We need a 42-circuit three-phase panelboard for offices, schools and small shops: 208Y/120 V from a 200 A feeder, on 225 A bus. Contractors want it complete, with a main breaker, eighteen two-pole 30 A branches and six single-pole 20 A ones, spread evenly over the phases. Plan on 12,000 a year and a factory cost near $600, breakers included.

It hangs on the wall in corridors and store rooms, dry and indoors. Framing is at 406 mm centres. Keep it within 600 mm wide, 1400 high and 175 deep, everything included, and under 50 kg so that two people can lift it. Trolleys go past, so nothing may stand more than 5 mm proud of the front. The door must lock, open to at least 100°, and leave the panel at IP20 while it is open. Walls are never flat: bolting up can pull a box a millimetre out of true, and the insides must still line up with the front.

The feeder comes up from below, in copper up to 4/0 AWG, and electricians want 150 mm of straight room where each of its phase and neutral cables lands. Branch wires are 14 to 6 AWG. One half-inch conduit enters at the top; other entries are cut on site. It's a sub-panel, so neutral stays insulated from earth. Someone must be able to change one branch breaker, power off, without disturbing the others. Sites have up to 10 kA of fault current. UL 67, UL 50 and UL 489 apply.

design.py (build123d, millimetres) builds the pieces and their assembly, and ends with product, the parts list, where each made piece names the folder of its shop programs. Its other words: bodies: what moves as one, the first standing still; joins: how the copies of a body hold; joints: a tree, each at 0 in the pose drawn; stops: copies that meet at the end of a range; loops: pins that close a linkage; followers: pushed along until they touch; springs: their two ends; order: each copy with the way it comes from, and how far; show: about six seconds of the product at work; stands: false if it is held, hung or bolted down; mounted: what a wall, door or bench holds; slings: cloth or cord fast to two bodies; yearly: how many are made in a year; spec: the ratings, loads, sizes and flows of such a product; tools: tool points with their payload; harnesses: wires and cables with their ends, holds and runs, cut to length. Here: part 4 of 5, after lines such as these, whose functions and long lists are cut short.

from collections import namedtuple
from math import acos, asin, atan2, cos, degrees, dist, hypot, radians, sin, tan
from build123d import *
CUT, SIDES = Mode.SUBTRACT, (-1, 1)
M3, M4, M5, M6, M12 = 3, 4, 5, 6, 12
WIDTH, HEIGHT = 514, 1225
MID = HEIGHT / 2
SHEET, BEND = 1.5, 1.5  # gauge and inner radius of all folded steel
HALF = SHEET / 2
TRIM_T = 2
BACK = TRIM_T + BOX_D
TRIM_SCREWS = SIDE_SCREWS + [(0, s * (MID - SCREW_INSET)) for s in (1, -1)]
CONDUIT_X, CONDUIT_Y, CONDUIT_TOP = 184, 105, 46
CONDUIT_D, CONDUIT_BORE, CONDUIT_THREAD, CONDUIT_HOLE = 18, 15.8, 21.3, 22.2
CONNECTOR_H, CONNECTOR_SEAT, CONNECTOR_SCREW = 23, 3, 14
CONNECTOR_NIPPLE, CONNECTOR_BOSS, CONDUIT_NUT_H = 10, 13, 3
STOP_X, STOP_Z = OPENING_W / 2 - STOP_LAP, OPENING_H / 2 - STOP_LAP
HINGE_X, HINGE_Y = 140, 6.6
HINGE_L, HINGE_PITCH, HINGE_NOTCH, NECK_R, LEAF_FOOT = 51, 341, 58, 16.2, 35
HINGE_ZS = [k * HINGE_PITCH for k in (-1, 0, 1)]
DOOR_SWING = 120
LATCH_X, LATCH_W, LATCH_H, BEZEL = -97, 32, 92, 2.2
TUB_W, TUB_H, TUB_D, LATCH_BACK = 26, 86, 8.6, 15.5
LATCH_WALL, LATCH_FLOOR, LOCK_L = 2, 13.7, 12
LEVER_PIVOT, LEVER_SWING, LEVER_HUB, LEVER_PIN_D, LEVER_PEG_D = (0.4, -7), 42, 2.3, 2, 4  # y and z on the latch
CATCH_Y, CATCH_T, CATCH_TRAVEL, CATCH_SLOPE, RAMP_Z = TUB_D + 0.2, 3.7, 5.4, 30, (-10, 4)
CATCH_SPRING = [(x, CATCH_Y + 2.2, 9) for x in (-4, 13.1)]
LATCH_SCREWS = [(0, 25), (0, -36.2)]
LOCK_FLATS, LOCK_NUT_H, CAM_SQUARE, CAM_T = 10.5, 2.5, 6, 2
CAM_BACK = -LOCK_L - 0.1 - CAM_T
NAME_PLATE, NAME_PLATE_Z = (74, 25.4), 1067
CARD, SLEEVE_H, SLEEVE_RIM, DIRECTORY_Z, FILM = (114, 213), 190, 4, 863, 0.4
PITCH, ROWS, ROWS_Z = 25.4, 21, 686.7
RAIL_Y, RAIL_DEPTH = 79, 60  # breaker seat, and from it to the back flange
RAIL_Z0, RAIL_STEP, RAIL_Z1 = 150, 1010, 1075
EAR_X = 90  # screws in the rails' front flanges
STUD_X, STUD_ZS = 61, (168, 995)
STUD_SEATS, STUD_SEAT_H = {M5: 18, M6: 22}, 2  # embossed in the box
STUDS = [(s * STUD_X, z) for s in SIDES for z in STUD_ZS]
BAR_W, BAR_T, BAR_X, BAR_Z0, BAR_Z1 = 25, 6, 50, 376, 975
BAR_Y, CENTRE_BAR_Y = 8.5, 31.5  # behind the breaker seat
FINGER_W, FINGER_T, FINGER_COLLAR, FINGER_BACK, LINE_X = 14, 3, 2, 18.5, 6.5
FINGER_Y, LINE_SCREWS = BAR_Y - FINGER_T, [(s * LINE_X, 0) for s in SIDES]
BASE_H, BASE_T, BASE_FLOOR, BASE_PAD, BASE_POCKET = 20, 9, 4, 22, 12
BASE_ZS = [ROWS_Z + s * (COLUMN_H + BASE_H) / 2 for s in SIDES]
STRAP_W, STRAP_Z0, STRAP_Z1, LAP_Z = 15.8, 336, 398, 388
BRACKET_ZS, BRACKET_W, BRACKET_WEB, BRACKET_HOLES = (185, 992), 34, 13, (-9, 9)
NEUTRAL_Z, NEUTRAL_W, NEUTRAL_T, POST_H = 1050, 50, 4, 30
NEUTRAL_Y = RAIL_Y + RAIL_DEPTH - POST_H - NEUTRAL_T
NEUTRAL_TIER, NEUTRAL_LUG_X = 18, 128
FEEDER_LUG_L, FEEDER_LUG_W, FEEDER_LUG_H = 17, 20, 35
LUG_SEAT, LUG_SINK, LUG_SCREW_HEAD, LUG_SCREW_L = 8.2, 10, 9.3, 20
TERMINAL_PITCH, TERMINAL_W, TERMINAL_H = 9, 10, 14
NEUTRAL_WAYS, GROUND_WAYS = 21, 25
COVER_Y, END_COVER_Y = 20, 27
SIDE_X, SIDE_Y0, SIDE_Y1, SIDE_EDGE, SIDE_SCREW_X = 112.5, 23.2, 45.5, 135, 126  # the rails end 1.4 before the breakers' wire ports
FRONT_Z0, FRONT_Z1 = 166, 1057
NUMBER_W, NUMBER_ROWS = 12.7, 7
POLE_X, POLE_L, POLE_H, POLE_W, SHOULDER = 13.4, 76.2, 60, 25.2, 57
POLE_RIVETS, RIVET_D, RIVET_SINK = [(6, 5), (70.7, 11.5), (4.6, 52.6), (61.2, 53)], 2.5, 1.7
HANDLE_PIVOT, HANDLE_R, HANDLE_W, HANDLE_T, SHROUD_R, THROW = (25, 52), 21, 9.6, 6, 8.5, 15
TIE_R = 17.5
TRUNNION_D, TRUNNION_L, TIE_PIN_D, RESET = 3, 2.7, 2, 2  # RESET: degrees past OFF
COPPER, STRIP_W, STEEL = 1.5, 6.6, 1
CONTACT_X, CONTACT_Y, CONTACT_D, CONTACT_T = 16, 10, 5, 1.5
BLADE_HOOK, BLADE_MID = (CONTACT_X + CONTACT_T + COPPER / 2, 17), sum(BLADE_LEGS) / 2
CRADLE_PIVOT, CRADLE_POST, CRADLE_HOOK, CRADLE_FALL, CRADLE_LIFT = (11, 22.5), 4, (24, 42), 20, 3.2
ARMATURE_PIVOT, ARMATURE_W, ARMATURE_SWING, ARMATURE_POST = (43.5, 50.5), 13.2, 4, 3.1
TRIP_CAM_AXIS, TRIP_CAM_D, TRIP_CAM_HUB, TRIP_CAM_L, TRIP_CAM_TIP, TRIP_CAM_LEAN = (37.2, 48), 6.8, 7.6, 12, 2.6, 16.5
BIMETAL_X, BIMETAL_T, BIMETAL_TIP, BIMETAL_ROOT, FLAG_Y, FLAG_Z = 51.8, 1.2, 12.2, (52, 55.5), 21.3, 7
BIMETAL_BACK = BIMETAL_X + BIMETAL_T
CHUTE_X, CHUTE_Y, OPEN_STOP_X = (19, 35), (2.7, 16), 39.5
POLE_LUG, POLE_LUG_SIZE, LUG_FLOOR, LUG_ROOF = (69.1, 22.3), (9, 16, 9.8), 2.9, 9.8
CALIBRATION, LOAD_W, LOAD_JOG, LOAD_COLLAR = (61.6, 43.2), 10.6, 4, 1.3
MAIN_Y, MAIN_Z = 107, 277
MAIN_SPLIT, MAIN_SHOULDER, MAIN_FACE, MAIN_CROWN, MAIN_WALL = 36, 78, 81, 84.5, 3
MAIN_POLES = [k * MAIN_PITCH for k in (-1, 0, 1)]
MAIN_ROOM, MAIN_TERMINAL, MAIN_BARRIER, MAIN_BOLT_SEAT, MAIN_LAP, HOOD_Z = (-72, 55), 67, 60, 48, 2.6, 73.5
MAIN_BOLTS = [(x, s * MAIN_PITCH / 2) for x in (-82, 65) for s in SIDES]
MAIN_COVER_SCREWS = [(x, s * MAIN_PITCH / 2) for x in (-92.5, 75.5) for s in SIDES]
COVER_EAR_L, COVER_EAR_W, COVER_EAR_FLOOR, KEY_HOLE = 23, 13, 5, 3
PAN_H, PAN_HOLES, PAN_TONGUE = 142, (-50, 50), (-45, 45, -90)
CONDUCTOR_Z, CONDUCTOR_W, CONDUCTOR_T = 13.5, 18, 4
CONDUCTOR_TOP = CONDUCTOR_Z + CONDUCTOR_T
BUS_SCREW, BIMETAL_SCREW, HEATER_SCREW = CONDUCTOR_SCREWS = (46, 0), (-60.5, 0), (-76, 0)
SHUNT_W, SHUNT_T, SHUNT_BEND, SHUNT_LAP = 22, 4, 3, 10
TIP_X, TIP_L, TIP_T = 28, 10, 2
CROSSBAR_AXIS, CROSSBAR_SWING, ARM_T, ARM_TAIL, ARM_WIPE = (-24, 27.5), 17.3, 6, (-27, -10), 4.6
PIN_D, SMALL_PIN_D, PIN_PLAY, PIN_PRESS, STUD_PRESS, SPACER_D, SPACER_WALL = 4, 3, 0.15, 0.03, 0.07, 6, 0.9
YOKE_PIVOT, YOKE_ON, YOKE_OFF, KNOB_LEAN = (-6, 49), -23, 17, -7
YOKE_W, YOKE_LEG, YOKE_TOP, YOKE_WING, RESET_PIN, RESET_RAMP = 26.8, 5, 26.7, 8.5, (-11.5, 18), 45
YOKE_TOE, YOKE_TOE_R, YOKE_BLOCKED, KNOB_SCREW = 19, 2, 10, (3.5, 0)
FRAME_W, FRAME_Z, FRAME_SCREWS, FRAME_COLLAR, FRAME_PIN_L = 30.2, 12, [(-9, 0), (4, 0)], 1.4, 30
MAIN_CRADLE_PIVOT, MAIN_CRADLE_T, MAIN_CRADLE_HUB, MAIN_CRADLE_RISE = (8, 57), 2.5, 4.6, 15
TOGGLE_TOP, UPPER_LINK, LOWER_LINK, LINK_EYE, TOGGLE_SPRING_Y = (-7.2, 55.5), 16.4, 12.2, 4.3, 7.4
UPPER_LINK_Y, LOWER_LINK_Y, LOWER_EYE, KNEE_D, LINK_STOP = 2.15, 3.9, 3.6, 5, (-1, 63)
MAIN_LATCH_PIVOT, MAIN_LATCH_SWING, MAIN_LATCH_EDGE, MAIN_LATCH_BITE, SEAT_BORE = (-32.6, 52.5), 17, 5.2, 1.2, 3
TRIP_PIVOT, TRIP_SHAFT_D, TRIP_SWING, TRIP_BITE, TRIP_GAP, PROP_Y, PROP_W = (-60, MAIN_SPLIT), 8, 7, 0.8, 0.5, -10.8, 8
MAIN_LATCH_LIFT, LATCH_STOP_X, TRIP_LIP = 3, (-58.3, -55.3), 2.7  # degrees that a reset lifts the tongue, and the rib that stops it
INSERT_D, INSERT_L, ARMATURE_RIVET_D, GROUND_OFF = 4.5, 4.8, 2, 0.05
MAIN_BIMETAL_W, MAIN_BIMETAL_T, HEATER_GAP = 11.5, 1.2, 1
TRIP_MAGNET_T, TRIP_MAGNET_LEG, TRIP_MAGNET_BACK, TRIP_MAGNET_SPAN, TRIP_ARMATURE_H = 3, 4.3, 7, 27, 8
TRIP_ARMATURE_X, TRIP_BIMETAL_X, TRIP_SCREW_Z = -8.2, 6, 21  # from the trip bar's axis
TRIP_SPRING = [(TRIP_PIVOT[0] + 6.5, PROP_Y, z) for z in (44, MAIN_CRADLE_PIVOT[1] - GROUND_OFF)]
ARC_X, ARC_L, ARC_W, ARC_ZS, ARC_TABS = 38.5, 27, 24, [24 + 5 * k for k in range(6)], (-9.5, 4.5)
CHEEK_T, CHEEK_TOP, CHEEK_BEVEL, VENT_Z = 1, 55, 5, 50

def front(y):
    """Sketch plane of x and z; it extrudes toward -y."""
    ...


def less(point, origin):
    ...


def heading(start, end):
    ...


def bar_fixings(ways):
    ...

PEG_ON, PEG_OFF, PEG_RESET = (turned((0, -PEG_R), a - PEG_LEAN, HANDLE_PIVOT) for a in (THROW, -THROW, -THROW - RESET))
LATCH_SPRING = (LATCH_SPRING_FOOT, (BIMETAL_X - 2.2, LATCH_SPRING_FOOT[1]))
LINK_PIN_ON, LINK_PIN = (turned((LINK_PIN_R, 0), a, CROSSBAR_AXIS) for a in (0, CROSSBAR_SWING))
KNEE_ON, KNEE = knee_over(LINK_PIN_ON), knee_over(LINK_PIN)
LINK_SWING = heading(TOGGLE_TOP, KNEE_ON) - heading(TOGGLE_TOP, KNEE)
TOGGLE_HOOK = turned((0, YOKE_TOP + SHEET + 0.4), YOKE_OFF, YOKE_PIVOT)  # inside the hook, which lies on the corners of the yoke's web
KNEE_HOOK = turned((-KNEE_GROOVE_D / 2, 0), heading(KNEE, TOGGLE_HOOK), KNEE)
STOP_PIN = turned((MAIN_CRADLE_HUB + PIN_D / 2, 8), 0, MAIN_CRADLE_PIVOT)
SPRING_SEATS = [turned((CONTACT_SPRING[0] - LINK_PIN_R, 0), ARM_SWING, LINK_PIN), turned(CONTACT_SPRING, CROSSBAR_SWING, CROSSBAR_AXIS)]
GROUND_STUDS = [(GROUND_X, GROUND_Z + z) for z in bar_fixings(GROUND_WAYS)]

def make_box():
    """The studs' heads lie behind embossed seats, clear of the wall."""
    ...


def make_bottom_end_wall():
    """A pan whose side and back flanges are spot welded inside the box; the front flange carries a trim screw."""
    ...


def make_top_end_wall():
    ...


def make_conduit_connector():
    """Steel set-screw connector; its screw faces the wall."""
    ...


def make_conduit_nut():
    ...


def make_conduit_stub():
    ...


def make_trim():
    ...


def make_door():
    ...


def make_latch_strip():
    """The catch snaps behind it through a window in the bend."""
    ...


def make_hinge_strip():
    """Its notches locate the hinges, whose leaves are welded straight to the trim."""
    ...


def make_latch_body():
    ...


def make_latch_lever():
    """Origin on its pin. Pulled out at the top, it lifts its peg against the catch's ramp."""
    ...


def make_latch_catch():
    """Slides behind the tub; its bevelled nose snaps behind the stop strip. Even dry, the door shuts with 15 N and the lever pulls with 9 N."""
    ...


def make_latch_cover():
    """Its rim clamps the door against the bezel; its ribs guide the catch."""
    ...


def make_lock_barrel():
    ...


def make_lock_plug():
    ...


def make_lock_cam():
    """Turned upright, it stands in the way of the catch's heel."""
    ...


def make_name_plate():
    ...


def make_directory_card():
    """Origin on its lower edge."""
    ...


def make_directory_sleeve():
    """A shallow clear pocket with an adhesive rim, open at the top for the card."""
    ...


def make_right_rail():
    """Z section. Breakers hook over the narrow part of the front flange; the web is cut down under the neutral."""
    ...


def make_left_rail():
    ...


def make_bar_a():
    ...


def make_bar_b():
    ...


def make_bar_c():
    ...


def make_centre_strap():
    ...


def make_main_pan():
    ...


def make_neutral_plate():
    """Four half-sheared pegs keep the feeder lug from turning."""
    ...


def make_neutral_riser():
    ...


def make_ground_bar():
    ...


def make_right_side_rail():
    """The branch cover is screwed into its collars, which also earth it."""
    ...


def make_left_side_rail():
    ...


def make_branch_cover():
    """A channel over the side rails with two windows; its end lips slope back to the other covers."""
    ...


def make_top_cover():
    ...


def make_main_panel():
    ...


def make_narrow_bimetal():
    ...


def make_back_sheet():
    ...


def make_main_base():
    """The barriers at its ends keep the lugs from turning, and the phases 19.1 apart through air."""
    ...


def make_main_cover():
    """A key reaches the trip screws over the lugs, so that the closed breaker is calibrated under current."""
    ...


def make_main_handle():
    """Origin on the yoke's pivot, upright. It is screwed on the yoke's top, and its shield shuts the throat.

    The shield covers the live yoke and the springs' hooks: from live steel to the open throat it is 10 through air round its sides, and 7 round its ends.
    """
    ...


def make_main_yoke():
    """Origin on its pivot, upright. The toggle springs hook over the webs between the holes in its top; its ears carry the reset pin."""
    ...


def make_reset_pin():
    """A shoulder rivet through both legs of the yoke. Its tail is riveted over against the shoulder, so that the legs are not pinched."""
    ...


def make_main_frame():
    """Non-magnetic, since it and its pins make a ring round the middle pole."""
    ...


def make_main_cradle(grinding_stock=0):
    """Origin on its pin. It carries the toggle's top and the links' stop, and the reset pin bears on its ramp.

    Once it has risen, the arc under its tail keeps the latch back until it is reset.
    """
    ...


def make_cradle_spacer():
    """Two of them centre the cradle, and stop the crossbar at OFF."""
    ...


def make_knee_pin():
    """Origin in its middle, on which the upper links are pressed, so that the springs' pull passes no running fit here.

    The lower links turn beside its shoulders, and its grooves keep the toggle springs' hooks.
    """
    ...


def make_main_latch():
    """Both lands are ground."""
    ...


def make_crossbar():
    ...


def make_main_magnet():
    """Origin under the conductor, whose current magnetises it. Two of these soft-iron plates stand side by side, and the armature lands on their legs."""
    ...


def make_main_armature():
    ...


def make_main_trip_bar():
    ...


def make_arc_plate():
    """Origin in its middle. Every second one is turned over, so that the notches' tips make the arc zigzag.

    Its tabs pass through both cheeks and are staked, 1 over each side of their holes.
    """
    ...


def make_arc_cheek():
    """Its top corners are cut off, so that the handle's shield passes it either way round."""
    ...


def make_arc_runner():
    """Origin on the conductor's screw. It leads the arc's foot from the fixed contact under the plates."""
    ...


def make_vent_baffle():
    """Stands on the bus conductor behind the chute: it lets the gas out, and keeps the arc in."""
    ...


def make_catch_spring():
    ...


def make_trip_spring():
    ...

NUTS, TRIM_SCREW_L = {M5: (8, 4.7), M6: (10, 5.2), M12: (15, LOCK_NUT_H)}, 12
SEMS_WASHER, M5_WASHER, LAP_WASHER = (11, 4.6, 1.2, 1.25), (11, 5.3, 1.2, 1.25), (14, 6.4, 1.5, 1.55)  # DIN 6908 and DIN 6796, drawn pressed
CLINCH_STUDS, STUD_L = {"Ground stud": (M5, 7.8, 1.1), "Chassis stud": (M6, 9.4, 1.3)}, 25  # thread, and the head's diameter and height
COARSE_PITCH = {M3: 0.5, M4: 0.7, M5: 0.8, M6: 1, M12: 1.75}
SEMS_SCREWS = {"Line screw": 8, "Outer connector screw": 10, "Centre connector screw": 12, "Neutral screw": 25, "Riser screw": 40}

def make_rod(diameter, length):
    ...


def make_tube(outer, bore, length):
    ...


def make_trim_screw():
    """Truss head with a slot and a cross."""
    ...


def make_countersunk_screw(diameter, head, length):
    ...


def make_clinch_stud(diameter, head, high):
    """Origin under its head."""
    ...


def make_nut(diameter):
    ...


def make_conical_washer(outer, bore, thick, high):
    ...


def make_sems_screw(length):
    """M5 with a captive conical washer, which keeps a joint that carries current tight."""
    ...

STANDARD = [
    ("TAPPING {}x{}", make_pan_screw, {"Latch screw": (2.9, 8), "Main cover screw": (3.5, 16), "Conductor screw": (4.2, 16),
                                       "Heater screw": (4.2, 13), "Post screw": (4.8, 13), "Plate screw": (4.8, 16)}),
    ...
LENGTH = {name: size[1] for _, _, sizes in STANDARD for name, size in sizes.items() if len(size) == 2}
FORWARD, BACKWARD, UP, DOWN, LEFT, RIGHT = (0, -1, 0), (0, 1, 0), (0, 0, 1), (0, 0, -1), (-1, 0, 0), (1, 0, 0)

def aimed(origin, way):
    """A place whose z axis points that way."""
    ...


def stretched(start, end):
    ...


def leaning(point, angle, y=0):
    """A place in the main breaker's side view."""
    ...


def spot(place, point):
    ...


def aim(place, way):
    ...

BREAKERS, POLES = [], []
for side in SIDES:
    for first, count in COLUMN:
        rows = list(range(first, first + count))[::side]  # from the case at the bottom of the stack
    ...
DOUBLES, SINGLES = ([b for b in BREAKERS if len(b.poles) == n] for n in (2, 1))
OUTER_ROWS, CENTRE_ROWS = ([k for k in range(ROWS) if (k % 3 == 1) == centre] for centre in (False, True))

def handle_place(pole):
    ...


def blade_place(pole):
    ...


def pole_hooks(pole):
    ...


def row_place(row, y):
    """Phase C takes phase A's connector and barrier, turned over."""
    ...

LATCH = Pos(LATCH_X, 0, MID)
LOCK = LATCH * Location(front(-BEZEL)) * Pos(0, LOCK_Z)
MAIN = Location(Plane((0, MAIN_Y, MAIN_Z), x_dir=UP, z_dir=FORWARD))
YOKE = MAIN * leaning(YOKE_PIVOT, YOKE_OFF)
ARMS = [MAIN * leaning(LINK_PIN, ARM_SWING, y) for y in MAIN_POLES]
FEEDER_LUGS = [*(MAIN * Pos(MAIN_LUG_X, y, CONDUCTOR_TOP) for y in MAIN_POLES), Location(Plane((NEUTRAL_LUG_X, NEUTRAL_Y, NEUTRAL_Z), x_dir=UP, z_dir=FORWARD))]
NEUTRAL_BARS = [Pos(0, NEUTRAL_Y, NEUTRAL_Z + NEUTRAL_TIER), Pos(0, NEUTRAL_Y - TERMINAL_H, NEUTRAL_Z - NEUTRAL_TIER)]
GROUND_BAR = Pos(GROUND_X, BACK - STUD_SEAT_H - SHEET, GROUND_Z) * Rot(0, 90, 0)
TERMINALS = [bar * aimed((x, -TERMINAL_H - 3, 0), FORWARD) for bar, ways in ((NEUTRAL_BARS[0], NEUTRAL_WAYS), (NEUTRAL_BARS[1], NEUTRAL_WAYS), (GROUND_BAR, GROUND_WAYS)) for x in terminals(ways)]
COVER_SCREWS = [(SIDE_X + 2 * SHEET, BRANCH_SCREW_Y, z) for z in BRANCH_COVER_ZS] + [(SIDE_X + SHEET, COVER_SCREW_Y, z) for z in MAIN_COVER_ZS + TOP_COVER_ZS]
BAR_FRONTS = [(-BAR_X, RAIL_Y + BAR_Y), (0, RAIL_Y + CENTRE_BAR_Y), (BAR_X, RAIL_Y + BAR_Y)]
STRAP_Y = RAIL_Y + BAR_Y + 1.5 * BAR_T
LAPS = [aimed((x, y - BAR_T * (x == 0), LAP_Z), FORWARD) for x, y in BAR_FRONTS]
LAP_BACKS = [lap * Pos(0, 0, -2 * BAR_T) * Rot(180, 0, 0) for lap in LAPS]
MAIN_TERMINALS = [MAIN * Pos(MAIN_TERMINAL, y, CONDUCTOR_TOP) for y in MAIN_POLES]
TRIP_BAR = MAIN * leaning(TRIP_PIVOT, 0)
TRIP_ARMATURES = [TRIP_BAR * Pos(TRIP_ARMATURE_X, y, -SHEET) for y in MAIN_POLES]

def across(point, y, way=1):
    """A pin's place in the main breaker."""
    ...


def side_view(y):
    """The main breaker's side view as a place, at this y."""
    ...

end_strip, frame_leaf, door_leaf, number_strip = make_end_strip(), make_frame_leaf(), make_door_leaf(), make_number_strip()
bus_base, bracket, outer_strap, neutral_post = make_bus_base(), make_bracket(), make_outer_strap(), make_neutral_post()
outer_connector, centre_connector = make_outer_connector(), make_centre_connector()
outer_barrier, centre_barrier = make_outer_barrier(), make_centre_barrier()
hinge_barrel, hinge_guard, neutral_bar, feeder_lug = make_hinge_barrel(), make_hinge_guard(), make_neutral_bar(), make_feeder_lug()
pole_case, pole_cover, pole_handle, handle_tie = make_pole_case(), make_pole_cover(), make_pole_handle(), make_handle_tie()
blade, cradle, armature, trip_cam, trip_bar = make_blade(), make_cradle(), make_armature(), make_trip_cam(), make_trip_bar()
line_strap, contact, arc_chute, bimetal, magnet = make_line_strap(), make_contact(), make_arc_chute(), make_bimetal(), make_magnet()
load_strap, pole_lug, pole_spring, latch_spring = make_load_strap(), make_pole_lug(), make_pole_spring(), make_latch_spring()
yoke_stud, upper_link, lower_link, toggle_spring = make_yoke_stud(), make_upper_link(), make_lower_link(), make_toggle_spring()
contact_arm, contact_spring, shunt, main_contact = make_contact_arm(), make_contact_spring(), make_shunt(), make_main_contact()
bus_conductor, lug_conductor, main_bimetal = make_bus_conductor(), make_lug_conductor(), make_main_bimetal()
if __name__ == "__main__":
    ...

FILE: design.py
    main_magnet, main_armature, arc_plate, arc_cheek = make_main_magnet(), make_main_armature(), make_arc_plate(), make_arc_cheek()
    arc_runner, vent_baffle, cradle_spacer, narrow_bimetal = make_arc_runner(), make_vent_baffle(), make_cradle_spacer(), make_narrow_bimetal()
    trim_screw, insert, frame_pin = make_trim_screw(), make_tube(INSERT_D, M3, INSERT_L), make_rod(PIN_D, FRAME_PIN_L)
    m5_washer, lap_washer = make_conical_washer(*M5_WASHER), make_conical_washer(*LAP_WASHER)
    standard = {name: make(*size) for _, make, sizes in STANDARD for name, size in sizes.items()}
    sems = {name: make_sems_screw(length) for name, length in SEMS_SCREWS.items()}
    feeder_lug_screw = make_countersunk_screw(M5, LUG_SCREW_HEAD, LUG_SCREW_L)
    studs = {name: make_clinch_stud(*size) for name, size in CLINCH_STUDS.items()}
    assembly = Compound(children=[
        Pos(0, TRIM_T, MID) * make_box(),  # Box-1
        Pos(0, TRIM_T, HEIGHT) * make_top_end_wall(),  # Top end wall-1
        Pos(0, TRIM_T, 0) * Rot(0, 180, 0) * make_bottom_end_wall(),  # Bottom end wall-1
        *[aimed((x, BACK - STUD_SEAT_H, z), FORWARD) * studs["Chassis stud"] for x, z in STUDS],  # Chassis stud
        *[aimed((x, BACK - STUD_SEAT_H, z), FORWARD) * studs["Ground stud"] for x, z in GROUND_STUDS],  # Ground stud
        *[aimed((x, TRIM_T + SHEET, MID + z), BACKWARD) * standard["Trim nut"] for x, z in TRIM_SCREWS],  # Trim nut
        GROUND_BAR * make_ground_bar(),  # Ground bar-1
        *[GROUND_BAR * aimed((x, -TERMINAL_H, 0), FORWARD) * m5_washer for x in bar_fixings(GROUND_WAYS)],  # Ground washer
        *[GROUND_BAR * aimed((x, -TERMINAL_H - M5_WASHER[3], 0), FORWARD) * standard["Ground nut"] for x in bar_fixings(GROUND_WAYS)],  # Ground nut
        Pos(CONDUIT_X, CONDUIT_Y, HEIGHT) * make_conduit_connector(),  # Conduit connector-1
        aimed((CONDUIT_X, CONDUIT_Y, HEIGHT - SHEET), DOWN) * make_conduit_nut(),  # Conduit nut-1
        Pos(CONDUIT_X, CONDUIT_Y, HEIGHT + CONNECTOR_SEAT) * make_conduit_stub(),  # Conduit stub-1
        aimed((CONDUIT_X, CONDUIT_Y + CONDUIT_D / 2 + LENGTH["Conduit screw"], HEIGHT + CONNECTOR_SCREW), BACKWARD) * standard["Conduit screw"],  # Conduit screw-1

        Pos(0, 0, MID) * make_trim(),  # Trim-1
        *[Location(front(0)) * Pos(x, MID + z) * trim_screw for x, z in TRIM_SCREWS],  # Trim screw
        Pos(-STOP_X, TRIM_T, MID) * make_latch_strip(),  # Latch strip-1
        Pos(STOP_X, TRIM_T, MID) * make_hinge_strip(),  # Hinge strip-1
        *[Pos(0, TRIM_T, MID + s * STOP_Z) * Rot(0, 90 - 90 * s, 0) * end_strip for s in SIDES],  # End strip
        *[Pos(HINGE_X, HINGE_Y, MID + z) * frame_leaf for z in HINGE_ZS],  # Frame leaf
        *[Pos(HINGE_X, HINGE_Y, MID + z) * door_leaf for z in HINGE_ZS],  # Door leaf
        *[Pos(HINGE_X, HINGE_Y, MID + z) * hinge_barrel for z in HINGE_ZS],  # Hinge barrel
        *[Pos(HINGE_X, HINGE_Y, MID + z + HINGE_L / 2) * standard["Hinge pin"] for z in HINGE_ZS],  # Hinge pin
        *[Pos(STOP_X, TRIM_T + SHEET, MID + z) * hinge_guard for z in HINGE_ZS],  # Hinge guard
        Pos(0, 0, MID) * make_door(),  # Door-1
        Pos(0, 0, NAME_PLATE_Z) * make_name_plate(),  # Name plate-1
        Pos(0, TRIM_T, DIRECTORY_Z) * make_directory_card(),  # Directory card-1
        Pos(0, TRIM_T, DIRECTORY_Z) * make_directory_sleeve(),  # Directory sleeve-1
        LATCH * make_latch_body(),  # Latch body-1
        LATCH * Pos(0, *LEVER_PIVOT) * make_latch_lever(),  # Latch lever-1
        LATCH * aimed((-LENGTH["Lever pin"] / 2, *LEVER_PIVOT), RIGHT) * standard["Lever pin"],  # Lever pin-1
        LATCH * make_latch_catch(),  # Latch catch-1
        LATCH * stretched(*CATCH_SPRING) * make_catch_spring(),  # Catch spring-1
        LATCH * make_latch_cover(),  # Latch cover-1
        *[LATCH * aimed((x, LATCH_BACK, z), BACKWARD) * standard["Latch screw"] for x, z in LATCH_SCREWS],  # Latch screw
        LOCK * make_lock_barrel(),  # Lock barrel-1
        LOCK * make_lock_plug(),  # Lock plug-1
        LOCK * Pos(0, 0, -BEZEL - LOCK_NUT_H) * make_nut(M12),  # Lock nut-1
        LOCK * Pos(0, 0, CAM_BACK) * make_lock_cam(),  # Lock cam-1
        LOCK * aimed((0, 0, CAM_BACK), DOWN) * standard["Cam screw"],  # Cam screw-1

        Pos(0, RAIL_Y, RAIL_Z0) * make_left_rail(),  # Left rail-1
        Pos(0, RAIL_Y, RAIL_Z0) * make_right_rail(),  # Right rail-1
        *[aimed((x, RAIL_Y + RAIL_DEPTH + SHEET, z), BACKWARD) * standard["Levelling nut"] for x, z in STUDS],  # Levelling nut
        *[aimed((x, RAIL_Y + RAIL_DEPTH, z), FORWARD) * standard["Chassis nut"] for x, z in STUDS],  # Chassis nut
        *[Pos(0, RAIL_Y, z) * bus_base for z in BASE_ZS],  # Bus base
        *[aimed((s * EAR_X, RAIL_Y - BASE_T, z), FORWARD) * standard["Base screw"] for z in BASE_ZS for s in SIDES],  # Base screw
        Pos(*BAR_FRONTS[0], BAR_Z0) * make_bar_a(),  # Bar A-1
        Pos(*BAR_FRONTS[1], BAR_Z0) * make_bar_b(),  # Bar B-1
        Pos(*BAR_FRONTS[2], BAR_Z0) * make_bar_c(),  # Bar C-1
        *[aimed((x, y - BASE_FLOOR, z), FORWARD) * standard["Bar screw"] for z in BASE_ZS for x, y in BAR_FRONTS],  # Bar screw
        *[row_place(k, 0) * outer_barrier for k in OUTER_ROWS],  # Outer barrier
        *[row_place(k, 0) * centre_barrier for k in CENTRE_ROWS],  # Centre barrier
        *[row_place(k, FINGER_Y) * outer_connector for k in OUTER_ROWS],  # Outer connector
        *[row_place(k, FINGER_Y) * centre_connector for k in CENTRE_ROWS],  # Centre connector
        *[row_place(k, FINGER_Y) * aimed((-BAR_X, 0, 0), FORWARD) * sems["Outer connector screw"] for k in OUTER_ROWS],  # Outer connector screw
        *[row_place(k, CENTRE_BAR_Y) * aimed((0, BAR_T, 0), BACKWARD) * sems["Centre connector screw"] for k in CENTRE_ROWS],  # Centre connector screw
        *[Pos(s * BAR_X, STRAP_Y, LAP_Z) * Rot(0, 0, 90 - 90 * s) * outer_strap for s in SIDES],  # Outer strap
        Pos(0, STRAP_Y, LAP_Z) * make_centre_strap(),  # Centre strap-1
        *[lap * lap_washer for lap in LAPS + MAIN_TERMINALS + LAP_BACKS],  # Lap washer
        *[lap * Pos(0, 0, LAP_WASHER[3]) * standard["Lap bolt"] for lap in LAPS],  # Lap bolt
        *[lap * Pos(0, 0, LAP_WASHER[3]) * standard["Lap nut"] for lap in LAP_BACKS],  # Lap nut
        *[lap * Pos(0, 0, LAP_WASHER[3]) * standard["Terminal bolt"] for lap in MAIN_TERMINALS],  # Terminal bolt
        Pos(0, RAIL_Y, MAIN_Z) * make_main_pan(),  # Main pan-1
        *[aimed((s * EAR_X, RAIL_Y - SHEET, MAIN_Z + z), FORWARD) * standard["Pan screw"] for s in SIDES for z in PAN_HOLES],  # Pan screw
        *[Pos(s * EAR_X, RAIL_Y, z) * Rot(0, 90 - 90 * s, 0) * bracket for s in SIDES for z in BRACKET_ZS],  # Bracket
        *[aimed((s * SIDE_SCREW_X, SIDE_Y1 + SHEET, z), BACKWARD) * standard["Bracket nut"] for s in SIDES for z in BRACKET_ZS],  # Bracket nut
        *[aimed((s * EAR_X, RAIL_Y - SHEET, z + dz), FORWARD) * standard["Bracket screw"] for s in SIDES for z in BRACKET_ZS for dz in BRACKET_HOLES],  # Bracket screw

        *[Location(front(RAIL_Y + RAIL_DEPTH)) * Pos(s * STUD_X, NEUTRAL_Z) * neutral_post for s in SIDES],  # Neutral post
        *[aimed((s * STUD_X, RAIL_Y + RAIL_DEPTH + SHEET, NEUTRAL_Z), BACKWARD) * standard["Post screw"] for s in SIDES],  # Post screw
        *[aimed((s * STUD_X, NEUTRAL_Y, NEUTRAL_Z), FORWARD) * standard["Plate screw"] for s in SIDES],  # Plate screw
        Pos(0, NEUTRAL_Y, NEUTRAL_Z) * make_neutral_plate(),  # Neutral plate-1
        Pos(0, NEUTRAL_Y, NEUTRAL_Z - NEUTRAL_TIER) * make_neutral_riser(),  # Neutral riser-1
        *[place * neutral_bar for place in NEUTRAL_BARS],  # Neutral bar
        *[NEUTRAL_BARS[0] * aimed((x, -TERMINAL_H, 0), FORWARD) * sems["Neutral screw"] for x in bar_fixings(NEUTRAL_WAYS)],  # Neutral screw
        *[NEUTRAL_BARS[1] * aimed((x, -TERMINAL_H, 0), FORWARD) * sems["Riser screw"] for x in bar_fixings(NEUTRAL_WAYS)],  # Riser screw
        *[aimed((x, NEUTRAL_Y + NEUTRAL_T, NEUTRAL_Z + s * NEUTRAL_TIER), BACKWARD) * standard["Neutral nut"] for s in SIDES for x in bar_fixings(NEUTRAL_WAYS)],  # Neutral nut
        *[place * standard["Terminal screw"] for place in TERMINALS],  # Terminal screw
        *[place * feeder_lug for place in FEEDER_LUGS],  # Feeder lug
        *[place * Pos(0, 0, FEEDER_LUG_H + 2) * standard["Feeder screw"] for place in FEEDER_LUGS],  # Feeder screw
        *[place * Pos(0, 0, LUG_SEAT - (LUG_SINK - LUG_SCREW_HEAD) / 2) * feeder_lug_screw for place in FEEDER_LUGS],  # Feeder lug screw
        *[place * Pos(0, 0, -CONDUCTOR_T) * Rot(180, 0, 0) * m5_washer for place in FEEDER_LUGS],  # Feeder lug washer
        *[place * Pos(0, 0, -CONDUCTOR_T - M5_WASHER[3]) * Rot(180, 0, 0) * standard["Feeder lug nut"] for place in FEEDER_LUGS],  # Feeder lug nut

        Pos(-SIDE_X, SIDE_Y1, FRONT_Z0) * make_left_side_rail(),  # Left side rail-1
        Pos(SIDE_X, SIDE_Y1, FRONT_Z0) * make_right_side_rail(),  # Right side rail-1
        Pos(0, COVER_Y, ROWS_Z) * make_branch_cover(),  # Branch cover-1
        Pos(0, END_COVER_Y, FRONT_Z1) * make_top_cover(),  # Top cover-1
        Pos(0, END_COVER_Y, FRONT_Z0) * make_main_panel(),  # Main panel-1
        *[aimed((s * x, y, z), (s, 0, 0)) * standard["Cover screw"] for s in SIDES for x, y, z in COVER_SCREWS],  # Cover screw
        *[aimed((s * SIDE_SCREW_X, SIDE_Y1 - SHEET, z), FORWARD) * standard["Dead front screw"] for s in SIDES for z in BRACKET_ZS],  # Dead front screw
        *[Pos(s * NUMBER_W, COVER_Y, ROWS_Z + k * NUMBER_ROWS * PITCH) * number_strip for s in SIDES for k in (-1, 0, 1)],  # Number strip

        *[p.place * pole_case for p in POLES],  # Pole case
        *[p.place * pole_cover for p in POLES],  # Pole cover
        *[handle_place(p) * pole_handle for p in POLES],  # Pole handle
        *[blade_place(p) * blade for p in POLES],  # Blade

        *[blade_place(p) * aimed(less((CONTACT_X, CONTACT_Y, BLADE_MID), PEG_ON), RIGHT) * contact for p in POLES],  # Moving contact
        *[p.place * aimed((CONTACT_X, CONTACT_Y, BLADE_MID), LEFT) * contact for p in POLES],  # Fixed contact
        *[p.place * line_strap for p in POLES],  # Line strap
        *[p.place * Pos(CHUTE_X[0], CHUTE_Y[0]) * arc_chute for p in POLES],  # Arc chute
        *[p.place * Pos(*CRADLE_PIVOT) * cradle for p in POLES],  # Cradle
        *[p.place * stretched(*pole_hooks(p)) * pole_spring for p in POLES],  # Pole spring
        *[p.place * Pos(*ARMATURE_PIVOT) * Rot(0, 0, -ARMATURE_SWING) * armature for p in POLES],  # Armature
        *[p.place * Pos(*TRIP_CAM_AXIS) * trip_cam for p in POLES],  # Trip cam
        *[p.place * stretched(*LATCH_SPRING) * latch_spring for p in POLES],  # Latch spring
        *[p.place * Pos(BIMETAL_X, 0) * bimetal for b in DOUBLES for p in b.poles],  # Bimetal
        *[b.place * Pos(BIMETAL_X, 0) * narrow_bimetal for b in SINGLES],  # Narrow bimetal
        *[p.place * Pos(BIMETAL_BACK, 0) * magnet for p in POLES],  # Magnet
        *[p.place * load_strap for p in POLES],  # Load strap
        *[p.place * aimed(CALIBRATION, RIGHT) * standard["Calibration screw"] for p in POLES],  # Calibration screw
        *[p.place * Pos(*POLE_LUG) * pole_lug for p in POLES],  # Pole lug
        *[p.place * Pos(*POLE_LUG) * aimed((0, POLE_LUG_SIZE[1] + 1, 0), BACKWARD) * standard["Lug screw"] for p in POLES],  # Lug screw
        *[aimed((p.side * LINE_X, RAIL_Y + FINGER_Y - COPPER, p.z), FORWARD) * sems["Line screw"] for p in POLES],  # Line screw
        *[handle_place(b.poles[0]) * Pos(0, TIE_R, POLE_W / 2) * handle_tie for b in DOUBLES],  # Handle tie
        *[handle_place(b.poles[0]) * Pos(0, TIE_R, POLE_W + HANDLE_W / 2) * standard["Tie pin"] for b in DOUBLES],  # Tie pin
        *[b.place * Pos(*TRIP_CAM_AXIS, POLE_W / 2) * trip_bar for b in DOUBLES],  # Trip bar
        *[b.poles[-1].place * Pos(*at, POLE_W / 2 - RIVET_SINK) * standard["Long rivet"] for b in DOUBLES for at in POLE_RIVETS],  # Long rivet
        *[b.place * Pos(*at, POLE_W / 2 - RIVET_SINK) * standard["Short rivet"] for b in SINGLES for at in POLE_RIVETS],  # Short rivet

        MAIN * make_main_base(),  # Main base-1
        MAIN * make_main_cover(),  # Main cover-1
        *[MAIN * Pos(*at, MAIN_BARRIER + COVER_EAR_FLOOR) * standard["Main cover screw"] for at in MAIN_COVER_SCREWS],  # Main cover screw
        *[MAIN * Pos(*at, MAIN_BOLT_SEAT) * standard["Main screw"] for at in MAIN_BOLTS],  # Main screw
        *[MAIN * Pos(0, y, CONDUCTOR_Z) * bus_conductor for y in MAIN_POLES],  # Bus conductor
        *[MAIN * Pos(0, y, CONDUCTOR_Z) * lug_conductor for y in MAIN_POLES],  # Lug conductor
        *[MAIN * Pos(x, y + dy, CONDUCTOR_TOP + t) * standard["Conductor screw"] for (x, dy), t in ((BUS_SCREW, SHEET), (BIMETAL_SCREW, MAIN_BIMETAL_T)) for y in MAIN_POLES],  # Conductor screw
        *[MAIN * Pos(0, y, CONDUCTOR_TOP) * Pos(*HEATER_SCREW) * standard["Heater screw"] for y in MAIN_POLES],  # Heater screw
        *[MAIN * Pos(TIP_X, y, CONDUCTOR_TOP) * main_contact for y in MAIN_POLES],  # Main fixed contact
        *[arm * Pos(TIP_X - LINK_PIN_ON[0], 0, CONDUCTOR_TOP + TIP_T - LINK_PIN_ON[1]) * main_contact for arm in ARMS],  # Main moving contact
        *[arm * contact_arm for arm in ARMS],  # Contact arm
        *[MAIN * Pos(0, y) * shunt for y in MAIN_POLES],  # Shunt
        MAIN * leaning(CROSSBAR_AXIS, CROSSBAR_SWING) * make_crossbar(),  # Crossbar-1
        *[across(LINK_PIN, y - LENGTH["Crossbar pin"] / 2) * standard["Crossbar pin"] for y in MAIN_POLES],  # Crossbar pin
        *[side_view(y) * stretched(*SPRING_SEATS) * contact_spring for y in MAIN_POLES],  # Contact spring
        MAIN * make_main_frame(),  # Main frame-1
        *[MAIN * aimed((*at, FRAME_Z - MAIN_WALL), DOWN) * standard["Frame screw"] for at in FRAME_SCREWS],  # Frame screw
        MAIN * Pos(0, 0, 0.1) * make_back_sheet(),  # Back sheet-1
        YOKE * make_main_yoke(),  # Main yoke-1
        YOKE * make_main_handle(),  # Main handle-1
        YOKE * Pos(*KNOB_SCREW, YOKE_TOP + SHEET) * insert,  # Handle insert-1
        YOKE * aimed((*KNOB_SCREW, YOKE_TOP), DOWN) * standard["Handle screw"],  # Handle screw-1
        YOKE * aimed((RESET_PIN[0], -YOKE_W / 2, RESET_PIN[1]), BACKWARD) * make_reset_pin(),  # Reset pin-1
        *[across(YOKE_PIVOT, s * FRAME_W / 2, s) * yoke_stud for s in SIDES],  # Yoke stud
        MAIN * leaning(MAIN_CRADLE_PIVOT, 0) * make_main_cradle(),  # Main cradle-1
        across(MAIN_CRADLE_PIVOT, -FRAME_PIN_L / 2) * frame_pin,  # Cradle pin-1
        *[across(MAIN_CRADLE_PIVOT, s * (MAIN_CRADLE_T / 2 + 0.1), s) * cradle_spacer for s in SIDES],  # Cradle spacer
        across(STOP_PIN, -FRAME_PIN_L / 2) * frame_pin,  # Stop pin-1
        *[MAIN * leaning(TOGGLE_TOP, heading(TOGGLE_TOP, KNEE), s * UPPER_LINK_Y) * upper_link for s in SIDES],  # Upper link
        across(TOGGLE_TOP, -LENGTH["Toggle pin"] / 2) * standard["Toggle pin"],  # Toggle pin-1
        across(LINK_STOP, -LENGTH["Link stop pin"] / 2) * standard["Link stop pin"],  # Link stop pin-1
        *[MAIN * leaning(LINK_PIN, heading(LINK_PIN, KNEE), s * LOWER_LINK_Y) * lower_link for s in SIDES],  # Lower link
        across(KNEE, 0) * make_knee_pin(),  # Knee pin-1
        *[MAIN * leaning(KNEE_HOOK, heading(KNEE, TOGGLE_HOOK) - 90, s * TOGGLE_SPRING_Y) * toggle_spring for s in SIDES],  # Toggle spring
        MAIN * leaning(MAIN_LATCH_PIVOT, 0) * make_main_latch(),  # Main latch-1
        across(MAIN_LATCH_PIVOT, -LENGTH["Main latch pin"] / 2) * standard["Main latch pin"],  # Main latch pin-1
        TRIP_BAR * make_main_trip_bar(),  # Main trip bar-1
        *[TRIP_BAR * aimed((0, y, TRIP_SCREW_Z), LEFT) * insert for y in MAIN_POLES],  # Trip insert
        *[TRIP_BAR * aimed((TRIP_BIMETAL_X - TRIP_GAP - LENGTH["Trip screw"], y, TRIP_SCREW_Z), LEFT) * standard["Trip screw"] for y in MAIN_POLES],  # Trip screw
        MAIN * stretched(*TRIP_SPRING) * make_trip_spring(),  # Trip spring-1
        *[place * main_armature for place in TRIP_ARMATURES],  # Main armature
        *[place * Pos(0, 0, 2 * SHEET) * standard["Armature rivet"] for place in TRIP_ARMATURES],  # Armature rivet
        *[MAIN * Pos(TRIP_PIVOT[0] + TRIP_ARMATURE_X + s * TRIP_MAGNET_T / 2, y, CONDUCTOR_Z) * main_magnet for y in MAIN_POLES for s in SIDES],  # Main magnet
        *[MAIN * Pos(0, y, CONDUCTOR_TOP) * Pos(*BIMETAL_SCREW) * main_bimetal for y in MAIN_POLES],  # Main bimetal
        *[MAIN * Pos(0, y, CONDUCTOR_TOP) * Pos(*BUS_SCREW) * arc_runner for y in MAIN_POLES],  # Arc runner
        *[MAIN * Pos(ARC_X, y, z + HALF) * Rot(180 * k, 0, 0) * arc_plate for y in MAIN_POLES for k, z in enumerate(ARC_ZS)],  # Arc plate
        *[MAIN * Pos(ARC_X, y + s * (ARC_W + CHEEK_T) / 2) * Rot(0, 0, 90 - 90 * s) * arc_cheek for y in MAIN_POLES for s in SIDES],  # Arc cheek
        *[MAIN * Pos(ARC_X + ARC_L / 2 + 1.1, y, CONDUCTOR_TOP) * vent_baffle for y in MAIN_POLES],  # Vent baffle
    ])


# ---- Pieces

GREY, BLACK, TINNED, SILVERED = "#9da4a3 paint", "black plastic", "tin", "silver"
DX51, DC01, ETP, PBT = "galvanised steel DX51D", "steel DC01", "copper ETP", "PBT-GF30 V0"
BUS_ALLOY, LUG_ALLOY, NYLON, STAINLESS = "aluminium 6101-T6", "aluminium 6061-T6", "PA6-GF30", "stainless steel 304"
BIMETAL, CONTACT_ALLOY, GRP, FIBRE = "bimetal strip steel", "silver contact AgSnO2", "pultruded GRP", "vulcanised fibre"
S355, NICKEL_SILVER = "structural steel S355", "nickel silver"
MADE = [
    (DX51, "zinc steel", ["Box", "Top end wall", "Bottom end wall", "Left rail", "Right rail", "Main pan", "Bracket"]),
    ("mild steel S235", "zinc steel", ["Conduit stub", "Cradle spacer", "Main armature"]),
    (S355, "zinc steel", ["Main yoke"]),
    ("mild steel S235", GREY, ["Hinge barrel"]),
    (DC01, GREY, ["Trim", "Door", "Latch strip", "Hinge strip", "Hinge guard", "End strip", "Frame leaf", "Door leaf",
                  "Left side rail", "Right side rail", "Branch cover", "Top cover", "Main panel"]),
    (DC01, "zinc steel", ["Lock cam", "Cradle", "Armature", "Arc chute", "Main cradle", "Main latch",
                          "Upper link", "Lower link", "Arc plate", "Arc runner"]),
    (STAINLESS, "stainless steel", ["Main frame"]),
    ("cold-heading steel C10C", "zinc steel", ["Yoke stud", "Knee pin", "Reset pin"]),
    ("spring steel", "steel", ["Catch spring", "Pole spring", "Latch spring", "Toggle spring", "Contact spring", "Trip spring"]),
    (DC01, "nickel", ["Magnet", "Main magnet"]),
    (BIMETAL, "nickel", ["Bimetal", "Narrow bimetal"]),  # grades of 19e-6 a kelvin, with 0.45 and 0.8 ohm mm2/m
    (BIMETAL, "steel", ["Main bimetal"]),  # a copper-cored grade of 19e-6 a kelvin
    ("zinc", "zinc", ["Latch catch"]),
    (ETP, SILVERED, ["Bar A", "Bar B", "Bar C", "Outer connector", "Centre connector", "Outer strap", "Centre strap", "Line strap",
                     "Load strap", "Bus conductor", "Contact arm"]),
    (NICKEL_SILVER, SILVERED, ["Lug conductor"]),  # CuNi18Zn20, 0.29 ohm mm2/m
    (ETP, "copper", ["Blade"]),
    (BUS_ALLOY, TINNED, ["Neutral plate", "Neutral riser"]),
    (LUG_ALLOY, TINNED, ["Neutral bar", "Ground bar", "Feeder lug", "Pole lug"]),
    (NYLON, BLACK, ["Latch body", "Latch lever", "Latch cover"]),
    (PBT, BLACK, ["Outer barrier", "Centre barrier", "Handle tie", "Trip cam"]),
    ("BMC", BLACK, ["Bus base", "Neutral post", "Pole case", "Pole cover", "Pole handle", "Main base", "Main handle", "Main trip bar", "Crossbar"]),
    ("BMC", "#d9d6cf plastic", ["Main cover"]),
    (GRP, "#d8d2b0 plastic", ["Trip bar"]),
    (FIBRE, "#8c3b2e plastic", ["Arc cheek", "Vent baffle", "Back sheet"]),
    ("phenolic laminate", BLACK, ["Name plate"]),
    ("PC V0", BLACK, ["Number strip"]),
    ("PVC", "clear", ["Directory sleeve"]),
    ("card", "card", ["Directory card"]),
]
CYLINDER = "wafer lock cylinder M12 x 12, keyed alike"


def thread(male, diameter, pitch, z0, z1):
    return [{"male": male, "d": diameter, "pitch": pitch, "from": [0, 0, z0], "to": [0, 0, z1]}]


pieces = {
    **{name: {"folder": name.lower().replace(" ", "_"), "material": material, "finish": finish} for material, finish, names in MADE for name in names},
    **{name: {"folder": folder, "material": CONTACT_ALLOY, "finish": SILVERED} for folder, names in
       (("contact", ("Fixed contact", "Moving contact")), ("main_contact", ("Main fixed contact", "Main moving contact"))) for name in names},
    **{name: {"bought": designation.format(*size), "finish": "blackened steel" if name == "Latch screw" else "zinc steel"}
       for designation, _, sizes in STANDARD for name, size in sizes.items()},
    "Trim screw": {"bought": f"truss head screw M6x{TRIM_SCREW_L}, slot and cross", "material": "steel", "finish": "zinc steel", "grams": 6,
                   "threads": thread(True, M6, 1, 0, -TRIM_SCREW_L)},
    "Feeder lug screw": {"bought": f"countersunk socket screw M5x{LUG_SCREW_L}, ISO 14581", "material": "steel", "finish": "zinc steel", "grams": 2.9,
                         "threads": thread(True, M5, 0.8, -2.7, -LUG_SCREW_L)},
    "Conduit connector": {"bought": "set-screw conduit connector, trade size 1/2", "material": "steel", "finish": "zinc steel", "grams": 34,
                          "threads": thread(True, CONDUIT_THREAD, 1.814, 0, -CONNECTOR_NIPPLE)
                          + [{"male": False, "d": M5, "pitch": 0.8, "from": [0, CONNECTOR_BOSS, CONNECTOR_SCREW], "to": [0, 8.6, CONNECTOR_SCREW]}]},
    "Conduit nut": {"bought": "conduit lock nut, trade size 1/2", "material": "steel", "finish": "zinc steel", "grams": 6,
                    "threads": thread(False, CONDUIT_THREAD, 1.814, 0, CONDUIT_NUT_H)},
    "Lock barrel": {"bought": CYLINDER, "material": "zinc", "finish": "nickel", "grams": 5, "threads": thread(True, M12, 1, 0, -LOCK_L)},
    "Lock plug": {"bought": CYLINDER, "material": "brass", "finish": "nickel", "grams": 7, "threads": thread(False, M4, 0.7, CAM_BACK, CAM_BACK + 7)},
    "Lock nut": {"bought": "hex lock nut M12x1, {} across flats, {} high".format(*NUTS[M12]), "material": "brass", "finish": "nickel", "grams": 1.9,
                 "threads": thread(False, M12, 1, 0, LOCK_NUT_H)},
    **{name: {"bought": f"pan head screw M5x{length} with captive conical washer, DIN 6900-5", "material": "steel", "finish": "zinc steel",
              "grams": round(2 + 0.12 * length, 1), "threads": thread(True, M5, 0.8, 0, SEMS_WASHER[2] - length)} for name, length in SEMS_SCREWS.items()},
    **{name: {"bought": f"self-clinching stud M{d} x {STUD_L} with heavy ribbed head, for sheet from 1.5", "material": "steel", "finish": "zinc steel",
              "grams": round(0.0052 * d**2 * STUD_L + 0.0062 * head**2 * high, 1), "threads": thread(True, d, COARSE_PITCH[d], 2.8, STUD_L)}
       for name, (d, head, high) in CLINCH_STUDS.items()},
    **{name: {"bought": f"knurled press-in insert for thermosets, M3 x {INSERT_L}", "material": "brass", "finish": "brass", "grams": 0.4,
              "threads": thread(False, M3, 0.5, 0, INSERT_L)} for name in ("Trip insert", "Handle insert")},
    **{name: {"bought": f"hardened dowel pin {PIN_D} m6 x {FRAME_PIN_L}, steel, ISO 8734", "material": "hardened steel, 60 HRC", "finish": "ground steel", "grams": 2.96}
       for name in ("Cradle pin", "Stop pin")},
    **{name: {"bought": "conical spring washer DIN 6796, {1} x {0} x {2}".format(*size), "material": "spring steel", "finish": "zinc steel", "grams": grams}
       for name, size, grams in (("Ground washer", M5_WASHER, 0.7), ("Feeder lug washer", M5_WASHER, 0.7), ("Lap washer", LAP_WASHER, 1.4))},
    "Shunt": {"bought": f"flexible flat copper braid {SHUNT_W} x {SHUNT_T}, 60 mm2, 65 long, pressed ends", "material": "copper braid", "finish": "copper", "grams": 36},
}
for name in ("Arc plate", "Reset pin"):
    pieces[name]["set"] = True


# ---- Joins, joints and springs

def copies(name, last, first=1):
    return [f"{name}-{k}" for k in range(first, last + 1)]


def hinge(name, on, place, at, axis, span=None, **more):
    joint = {"name": name, "type": "hinge", "on": on, "moves": name, "at": spot(place, at), "axis": aim(place, axis), **more}
    return {**joint, "range": span} if span else joint


def main_hinge(name, on, at, span=None, y=0, **more):
    return hinge(name, on, MAIN, (at[0], y, at[1]), FORWARD, span, **more)


def coil(copy, place, first, start, second, end):
    return {"copy": copy, "from": [first, spot(place, start)], "to": [second, spot(place, end)]}


bodies = {
    "frame": ["Box-1"],
    "door": ["Door-1", *copies("Door leaf", 3), *copies("Hinge barrel", 3), "Name plate-1", "Directory card-1", "Directory sleeve-1", "Latch body-1", "Lever pin-1",
             "Latch cover-1", *copies("Latch screw", 2), "Catch spring-1", "Lock barrel-1", "Lock nut-1"],
    "latch lever": ["Latch lever-1"],
    "catch": ["Latch catch-1"],
    "lock": ["Lock plug-1", "Lock cam-1", "Cam screw-1"],
    "main handle": ["Main yoke-1", "Main handle-1", "Handle insert-1", "Handle screw-1", "Reset pin-1"],
    "main contacts": ["Crossbar-1", *copies("Crossbar pin", 3)],
    **{f"main arm {k}": [f"Contact arm-{k}", f"Main moving contact-{k}"] for k in (1, 2, 3)},
    "main latch": ["Main latch-1"],
    "main cradle": ["Main cradle-1", "Link stop pin-1"],
    "upper links": [*copies("Upper link", 2), "Toggle pin-1", "Knee pin-1"],
    "lower links": copies("Lower link", 2),
    "main trip bar": ["Main trip bar-1", *copies("Main armature", 3), *copies("Armature rivet", 3), *copies("Trip insert", 3), *copies("Trip screw", 3)],
}
joins = [
    *[[wall, "Box-1", "weld"] for wall in ("Top end wall-1", "Bottom end wall-1")],  # all welds in sheet steel are spot welds
    *[[stud, "Box-1", "press"] for stud in copies("Chassis stud", 4) + copies("Ground stud", 2)],
    *[[nut, "Box-1", "press"] for nut in copies("Trim nut", 6)],
    ["Trim nut-7", "Top end wall-1", "press"], ["Trim nut-8", "Bottom end wall-1", "press"],
    *[[f"Bracket nut-{k}", f"Bracket-{k}", "press"] for k in (1, 2, 3, 4)],
    *[[stop, "Trim-1", "weld"] for stop in ("Latch strip-1", "Hinge strip-1", *copies("End strip", 2))],
    *[[leaf, "Trim-1", "weld"] for leaf in copies("Frame leaf", 3)],
    *[[guard, "Hinge strip-1", "weld"] for guard in copies("Hinge guard", 3)],
    *[[leaf, "Door-1", "weld"] for leaf in copies("Door leaf", 3)],
    *[[f"Hinge barrel-{k}", f"Door leaf-{k}", "weld"] for k in (1, 2, 3)],  # projection welds
    ["Name plate-1", "Door-1", "glue"], ["Directory sleeve-1", "Door-1", "glue"], ["Directory card-1", "Directory sleeve-1", "rests"],
    ["Lever pin-1", "Latch body-1", "press"],  # a push fit; the edges of the door's window keep it in
    *[[numbers, "Branch cover-1", "glue"] for numbers in copies("Number strip", 6)],
    ["Handle insert-1", "Main handle-1", "press"], ["Reset pin-1", "Main yoke-1", "stake"], ["Back sheet-1", "Main base-1", "glue"],
    *[[pin, "Main frame-1", "press"] for pin in ("Cradle pin-1", "Stop pin-1", "Main latch pin-1", *copies("Yoke stud", 2))],
    *[[pin, plate, "press"] for pin in ("Knee pin-1", "Toggle pin-1") for plate in copies("Upper link", 2)], ["Link stop pin-1", "Main cradle-1", "press"],
    *[[plate, cheek, "stake"] for k in (1, 2, 3) for plate in copies("Arc plate", 6 * k, 6 * k - 5) for cheek in copies("Arc cheek", 2 * k, 2 * k - 1)],
    *[[part, "Main trip bar-1", "press"] for part in copies("Trip insert", 3)],
    ["Handle screw-1", "Handle insert-1", "glue"], ["Cam screw-1", "Lock plug-1", "glue"],  # thread lock
    *[[screw, "Main frame-1", "glue"] for screw in copies("Frame screw", 2)],  # thread lock
    *[[f"Trip screw-{k}", f"Trip insert-{k}", "glue"] for k in (1, 2, 3)],  # thread lock, once they are calibrated
]
for k in (1, 2, 3):  # resistance brazed
    joins += [[f"Main fixed contact-{k}", f"Bus conductor-{k}", "solder"], [f"Main moving contact-{k}", f"Contact arm-{k}", "solder"],
              *[[part, f"Lug conductor-{k}", "solder"] for part in (f"Shunt-{k}", *copies("Main magnet", 2 * k, 2 * k - 1), f"Main bimetal-{k}")],
              [f"Shunt-{k}", f"Contact arm-{k}", "solder"]]
MAIN_ON = YOKE_ON - YOKE_OFF
joints = [
    hinge("door", "frame", Pos(0, 0, MID), (HINGE_X, HINGE_Y), UP, [0, DOOR_SWING], after={"latch lever": LEVER_SWING}, holds_by="hand"),
    hinge("latch lever", "door", LATCH, (0, *LEVER_PIVOT), RIGHT, [0, LEVER_SWING]),
    {"name": "catch", "type": "slide", "on": "door", "moves": "catch", "at": spot(LATCH, (-8, CATCH_Y, -4)), "axis": RIGHT, "range": [0, CATCH_TRAVEL]},
    hinge("lock", "door", LOCK, (0, 0, -5), UP, [0, 90], holds_by=["Lock plug-1", "Lock barrel-1"]),
    main_hinge("main handle", "frame", YOKE_PIVOT, [MAIN_ON, RESET], after={"main cradle": RESET}),  # past OFF its pin takes the cradle along
    main_hinge("main contacts", "frame", CROSSBAR_AXIS, [-CROSSBAR_SWING, 0], after={"main handle": MAIN_ON, "main cradle": 0}),
    *[main_hinge(f"main arm {k}", "main contacts", LINK_PIN, [0, ARM_WIPE], y) for k, y in enumerate(MAIN_POLES, 1)],
    main_hinge("main trip bar", "frame", TRIP_PIVOT, [0, TRIP_SWING]),
    main_hinge("main latch", "frame", MAIN_LATCH_PIVOT, [-MAIN_LATCH_LIFT, MAIN_LATCH_SWING], after={"main trip bar": TRIP_SWING, "main cradle": RESET}),
    main_hinge("main cradle", "frame", MAIN_CRADLE_PIVOT, [-MAIN_CRADLE_RISE, RESET], holds_by=["Main latch-1", "Main cradle-1"],  # the toggle springs lift it against the latch
               after={"main handle": MAIN_ON, "main contacts": 0, "main trip bar": TRIP_SWING, "main latch": MAIN_LATCH_SWING}),
    main_hinge("upper links", "main cradle", TOGGLE_TOP),
    main_hinge("lower links", "main contacts", LINK_PIN),
]
stops = [
    {"joint": "door", "at": 0, "between": ["Door-1", "Latch strip-1"]},
    *[{"joint": "door", "at": DOOR_SWING, "between": [leaf, "Trim-1"]} for leaf in copies("Door leaf", 3)],
    {"joint": "catch", "at": 0, "between": ["Latch catch-1", "Latch cover-1"]},
    {"joint": "catch", "at": CATCH_TRAVEL, "between": ["Latch catch-1", "Latch cover-1"]},
    *[{"joint": "main handle", "at": at, "between": ["Main handle-1", "Main cover-1"]} for at in (MAIN_ON, RESET)],
    {"joint": "upper links", "at": LINK_SWING, "between": ["Upper link-1", "Link stop pin-1"]},  # and with them the crossbar, at ON
    {"joint": "main contacts", "at": 0, "between": ["Crossbar-1", "Cradle spacer-1"]},
    *[{"joint": f"main arm {k}", "at": 0, "between": [f"Contact arm-{k}", "Crossbar-1"]} for k in (1, 2, 3)],
    {"joint": "main cradle", "at": -MAIN_CRADLE_RISE, "between": ["Main cradle-1", "Stop pin-1"]},
    {"joint": "main latch", "at": -MAIN_LATCH_LIFT, "between": ["Main latch-1", "Main cover-1"]},
    {"joint": "main trip bar", "at": 0, "between": ["Main trip bar-1", "Main latch-1"]},
    {"joint": "main trip bar", "at": TRIP_SWING, "between": ["Main armature-2", "Main magnet-3"]},
]
loops = [{"between": ["upper links", "lower links"], "at": spot(MAIN, (KNEE[0], 0, KNEE[1])), "axis": RIGHT}]
followers = [
    {"joint": "catch", "between": ["Latch catch-1", "Latch lever-1"], "toward": -1},
    *[{"joint": f"main arm {k}", "between": [f"Main moving contact-{k}", f"Main fixed contact-{k}"], "toward": -1} for k in (1, 2, 3)],
]
springs = [
    coil("Catch spring-1", LATCH, "catch", CATCH_SPRING[0], "door", CATCH_SPRING[1]),
    coil("Trip spring-1", MAIN, "main trip bar", TRIP_SPRING[0], "main latch", TRIP_SPRING[1]),
    *[coil(f"Toggle spring-{k}", side_view(s * TOGGLE_SPRING_Y), "upper links", KNEE_HOOK, "main handle", TOGGLE_HOOK) for k, s in enumerate(SIDES, 1)],
    *[coil(f"Contact spring-{k}", side_view(y), f"main arm {k}", SPRING_SEATS[0], "main contacts", SPRING_SEATS[1]) for k, y in enumerate(MAIN_POLES, 1)],
]
slings = [[f"Shunt-{k}", "frame", f"main arm {k}"] for k in (1, 2, 3)]

BRAIDS = {1: [("AWG12", 20)], 2: [("AWG14", 15), ("AWG14", 15)]}  # size and amps in a pole of a single-pole and of a two-pole breaker
harnesses = []
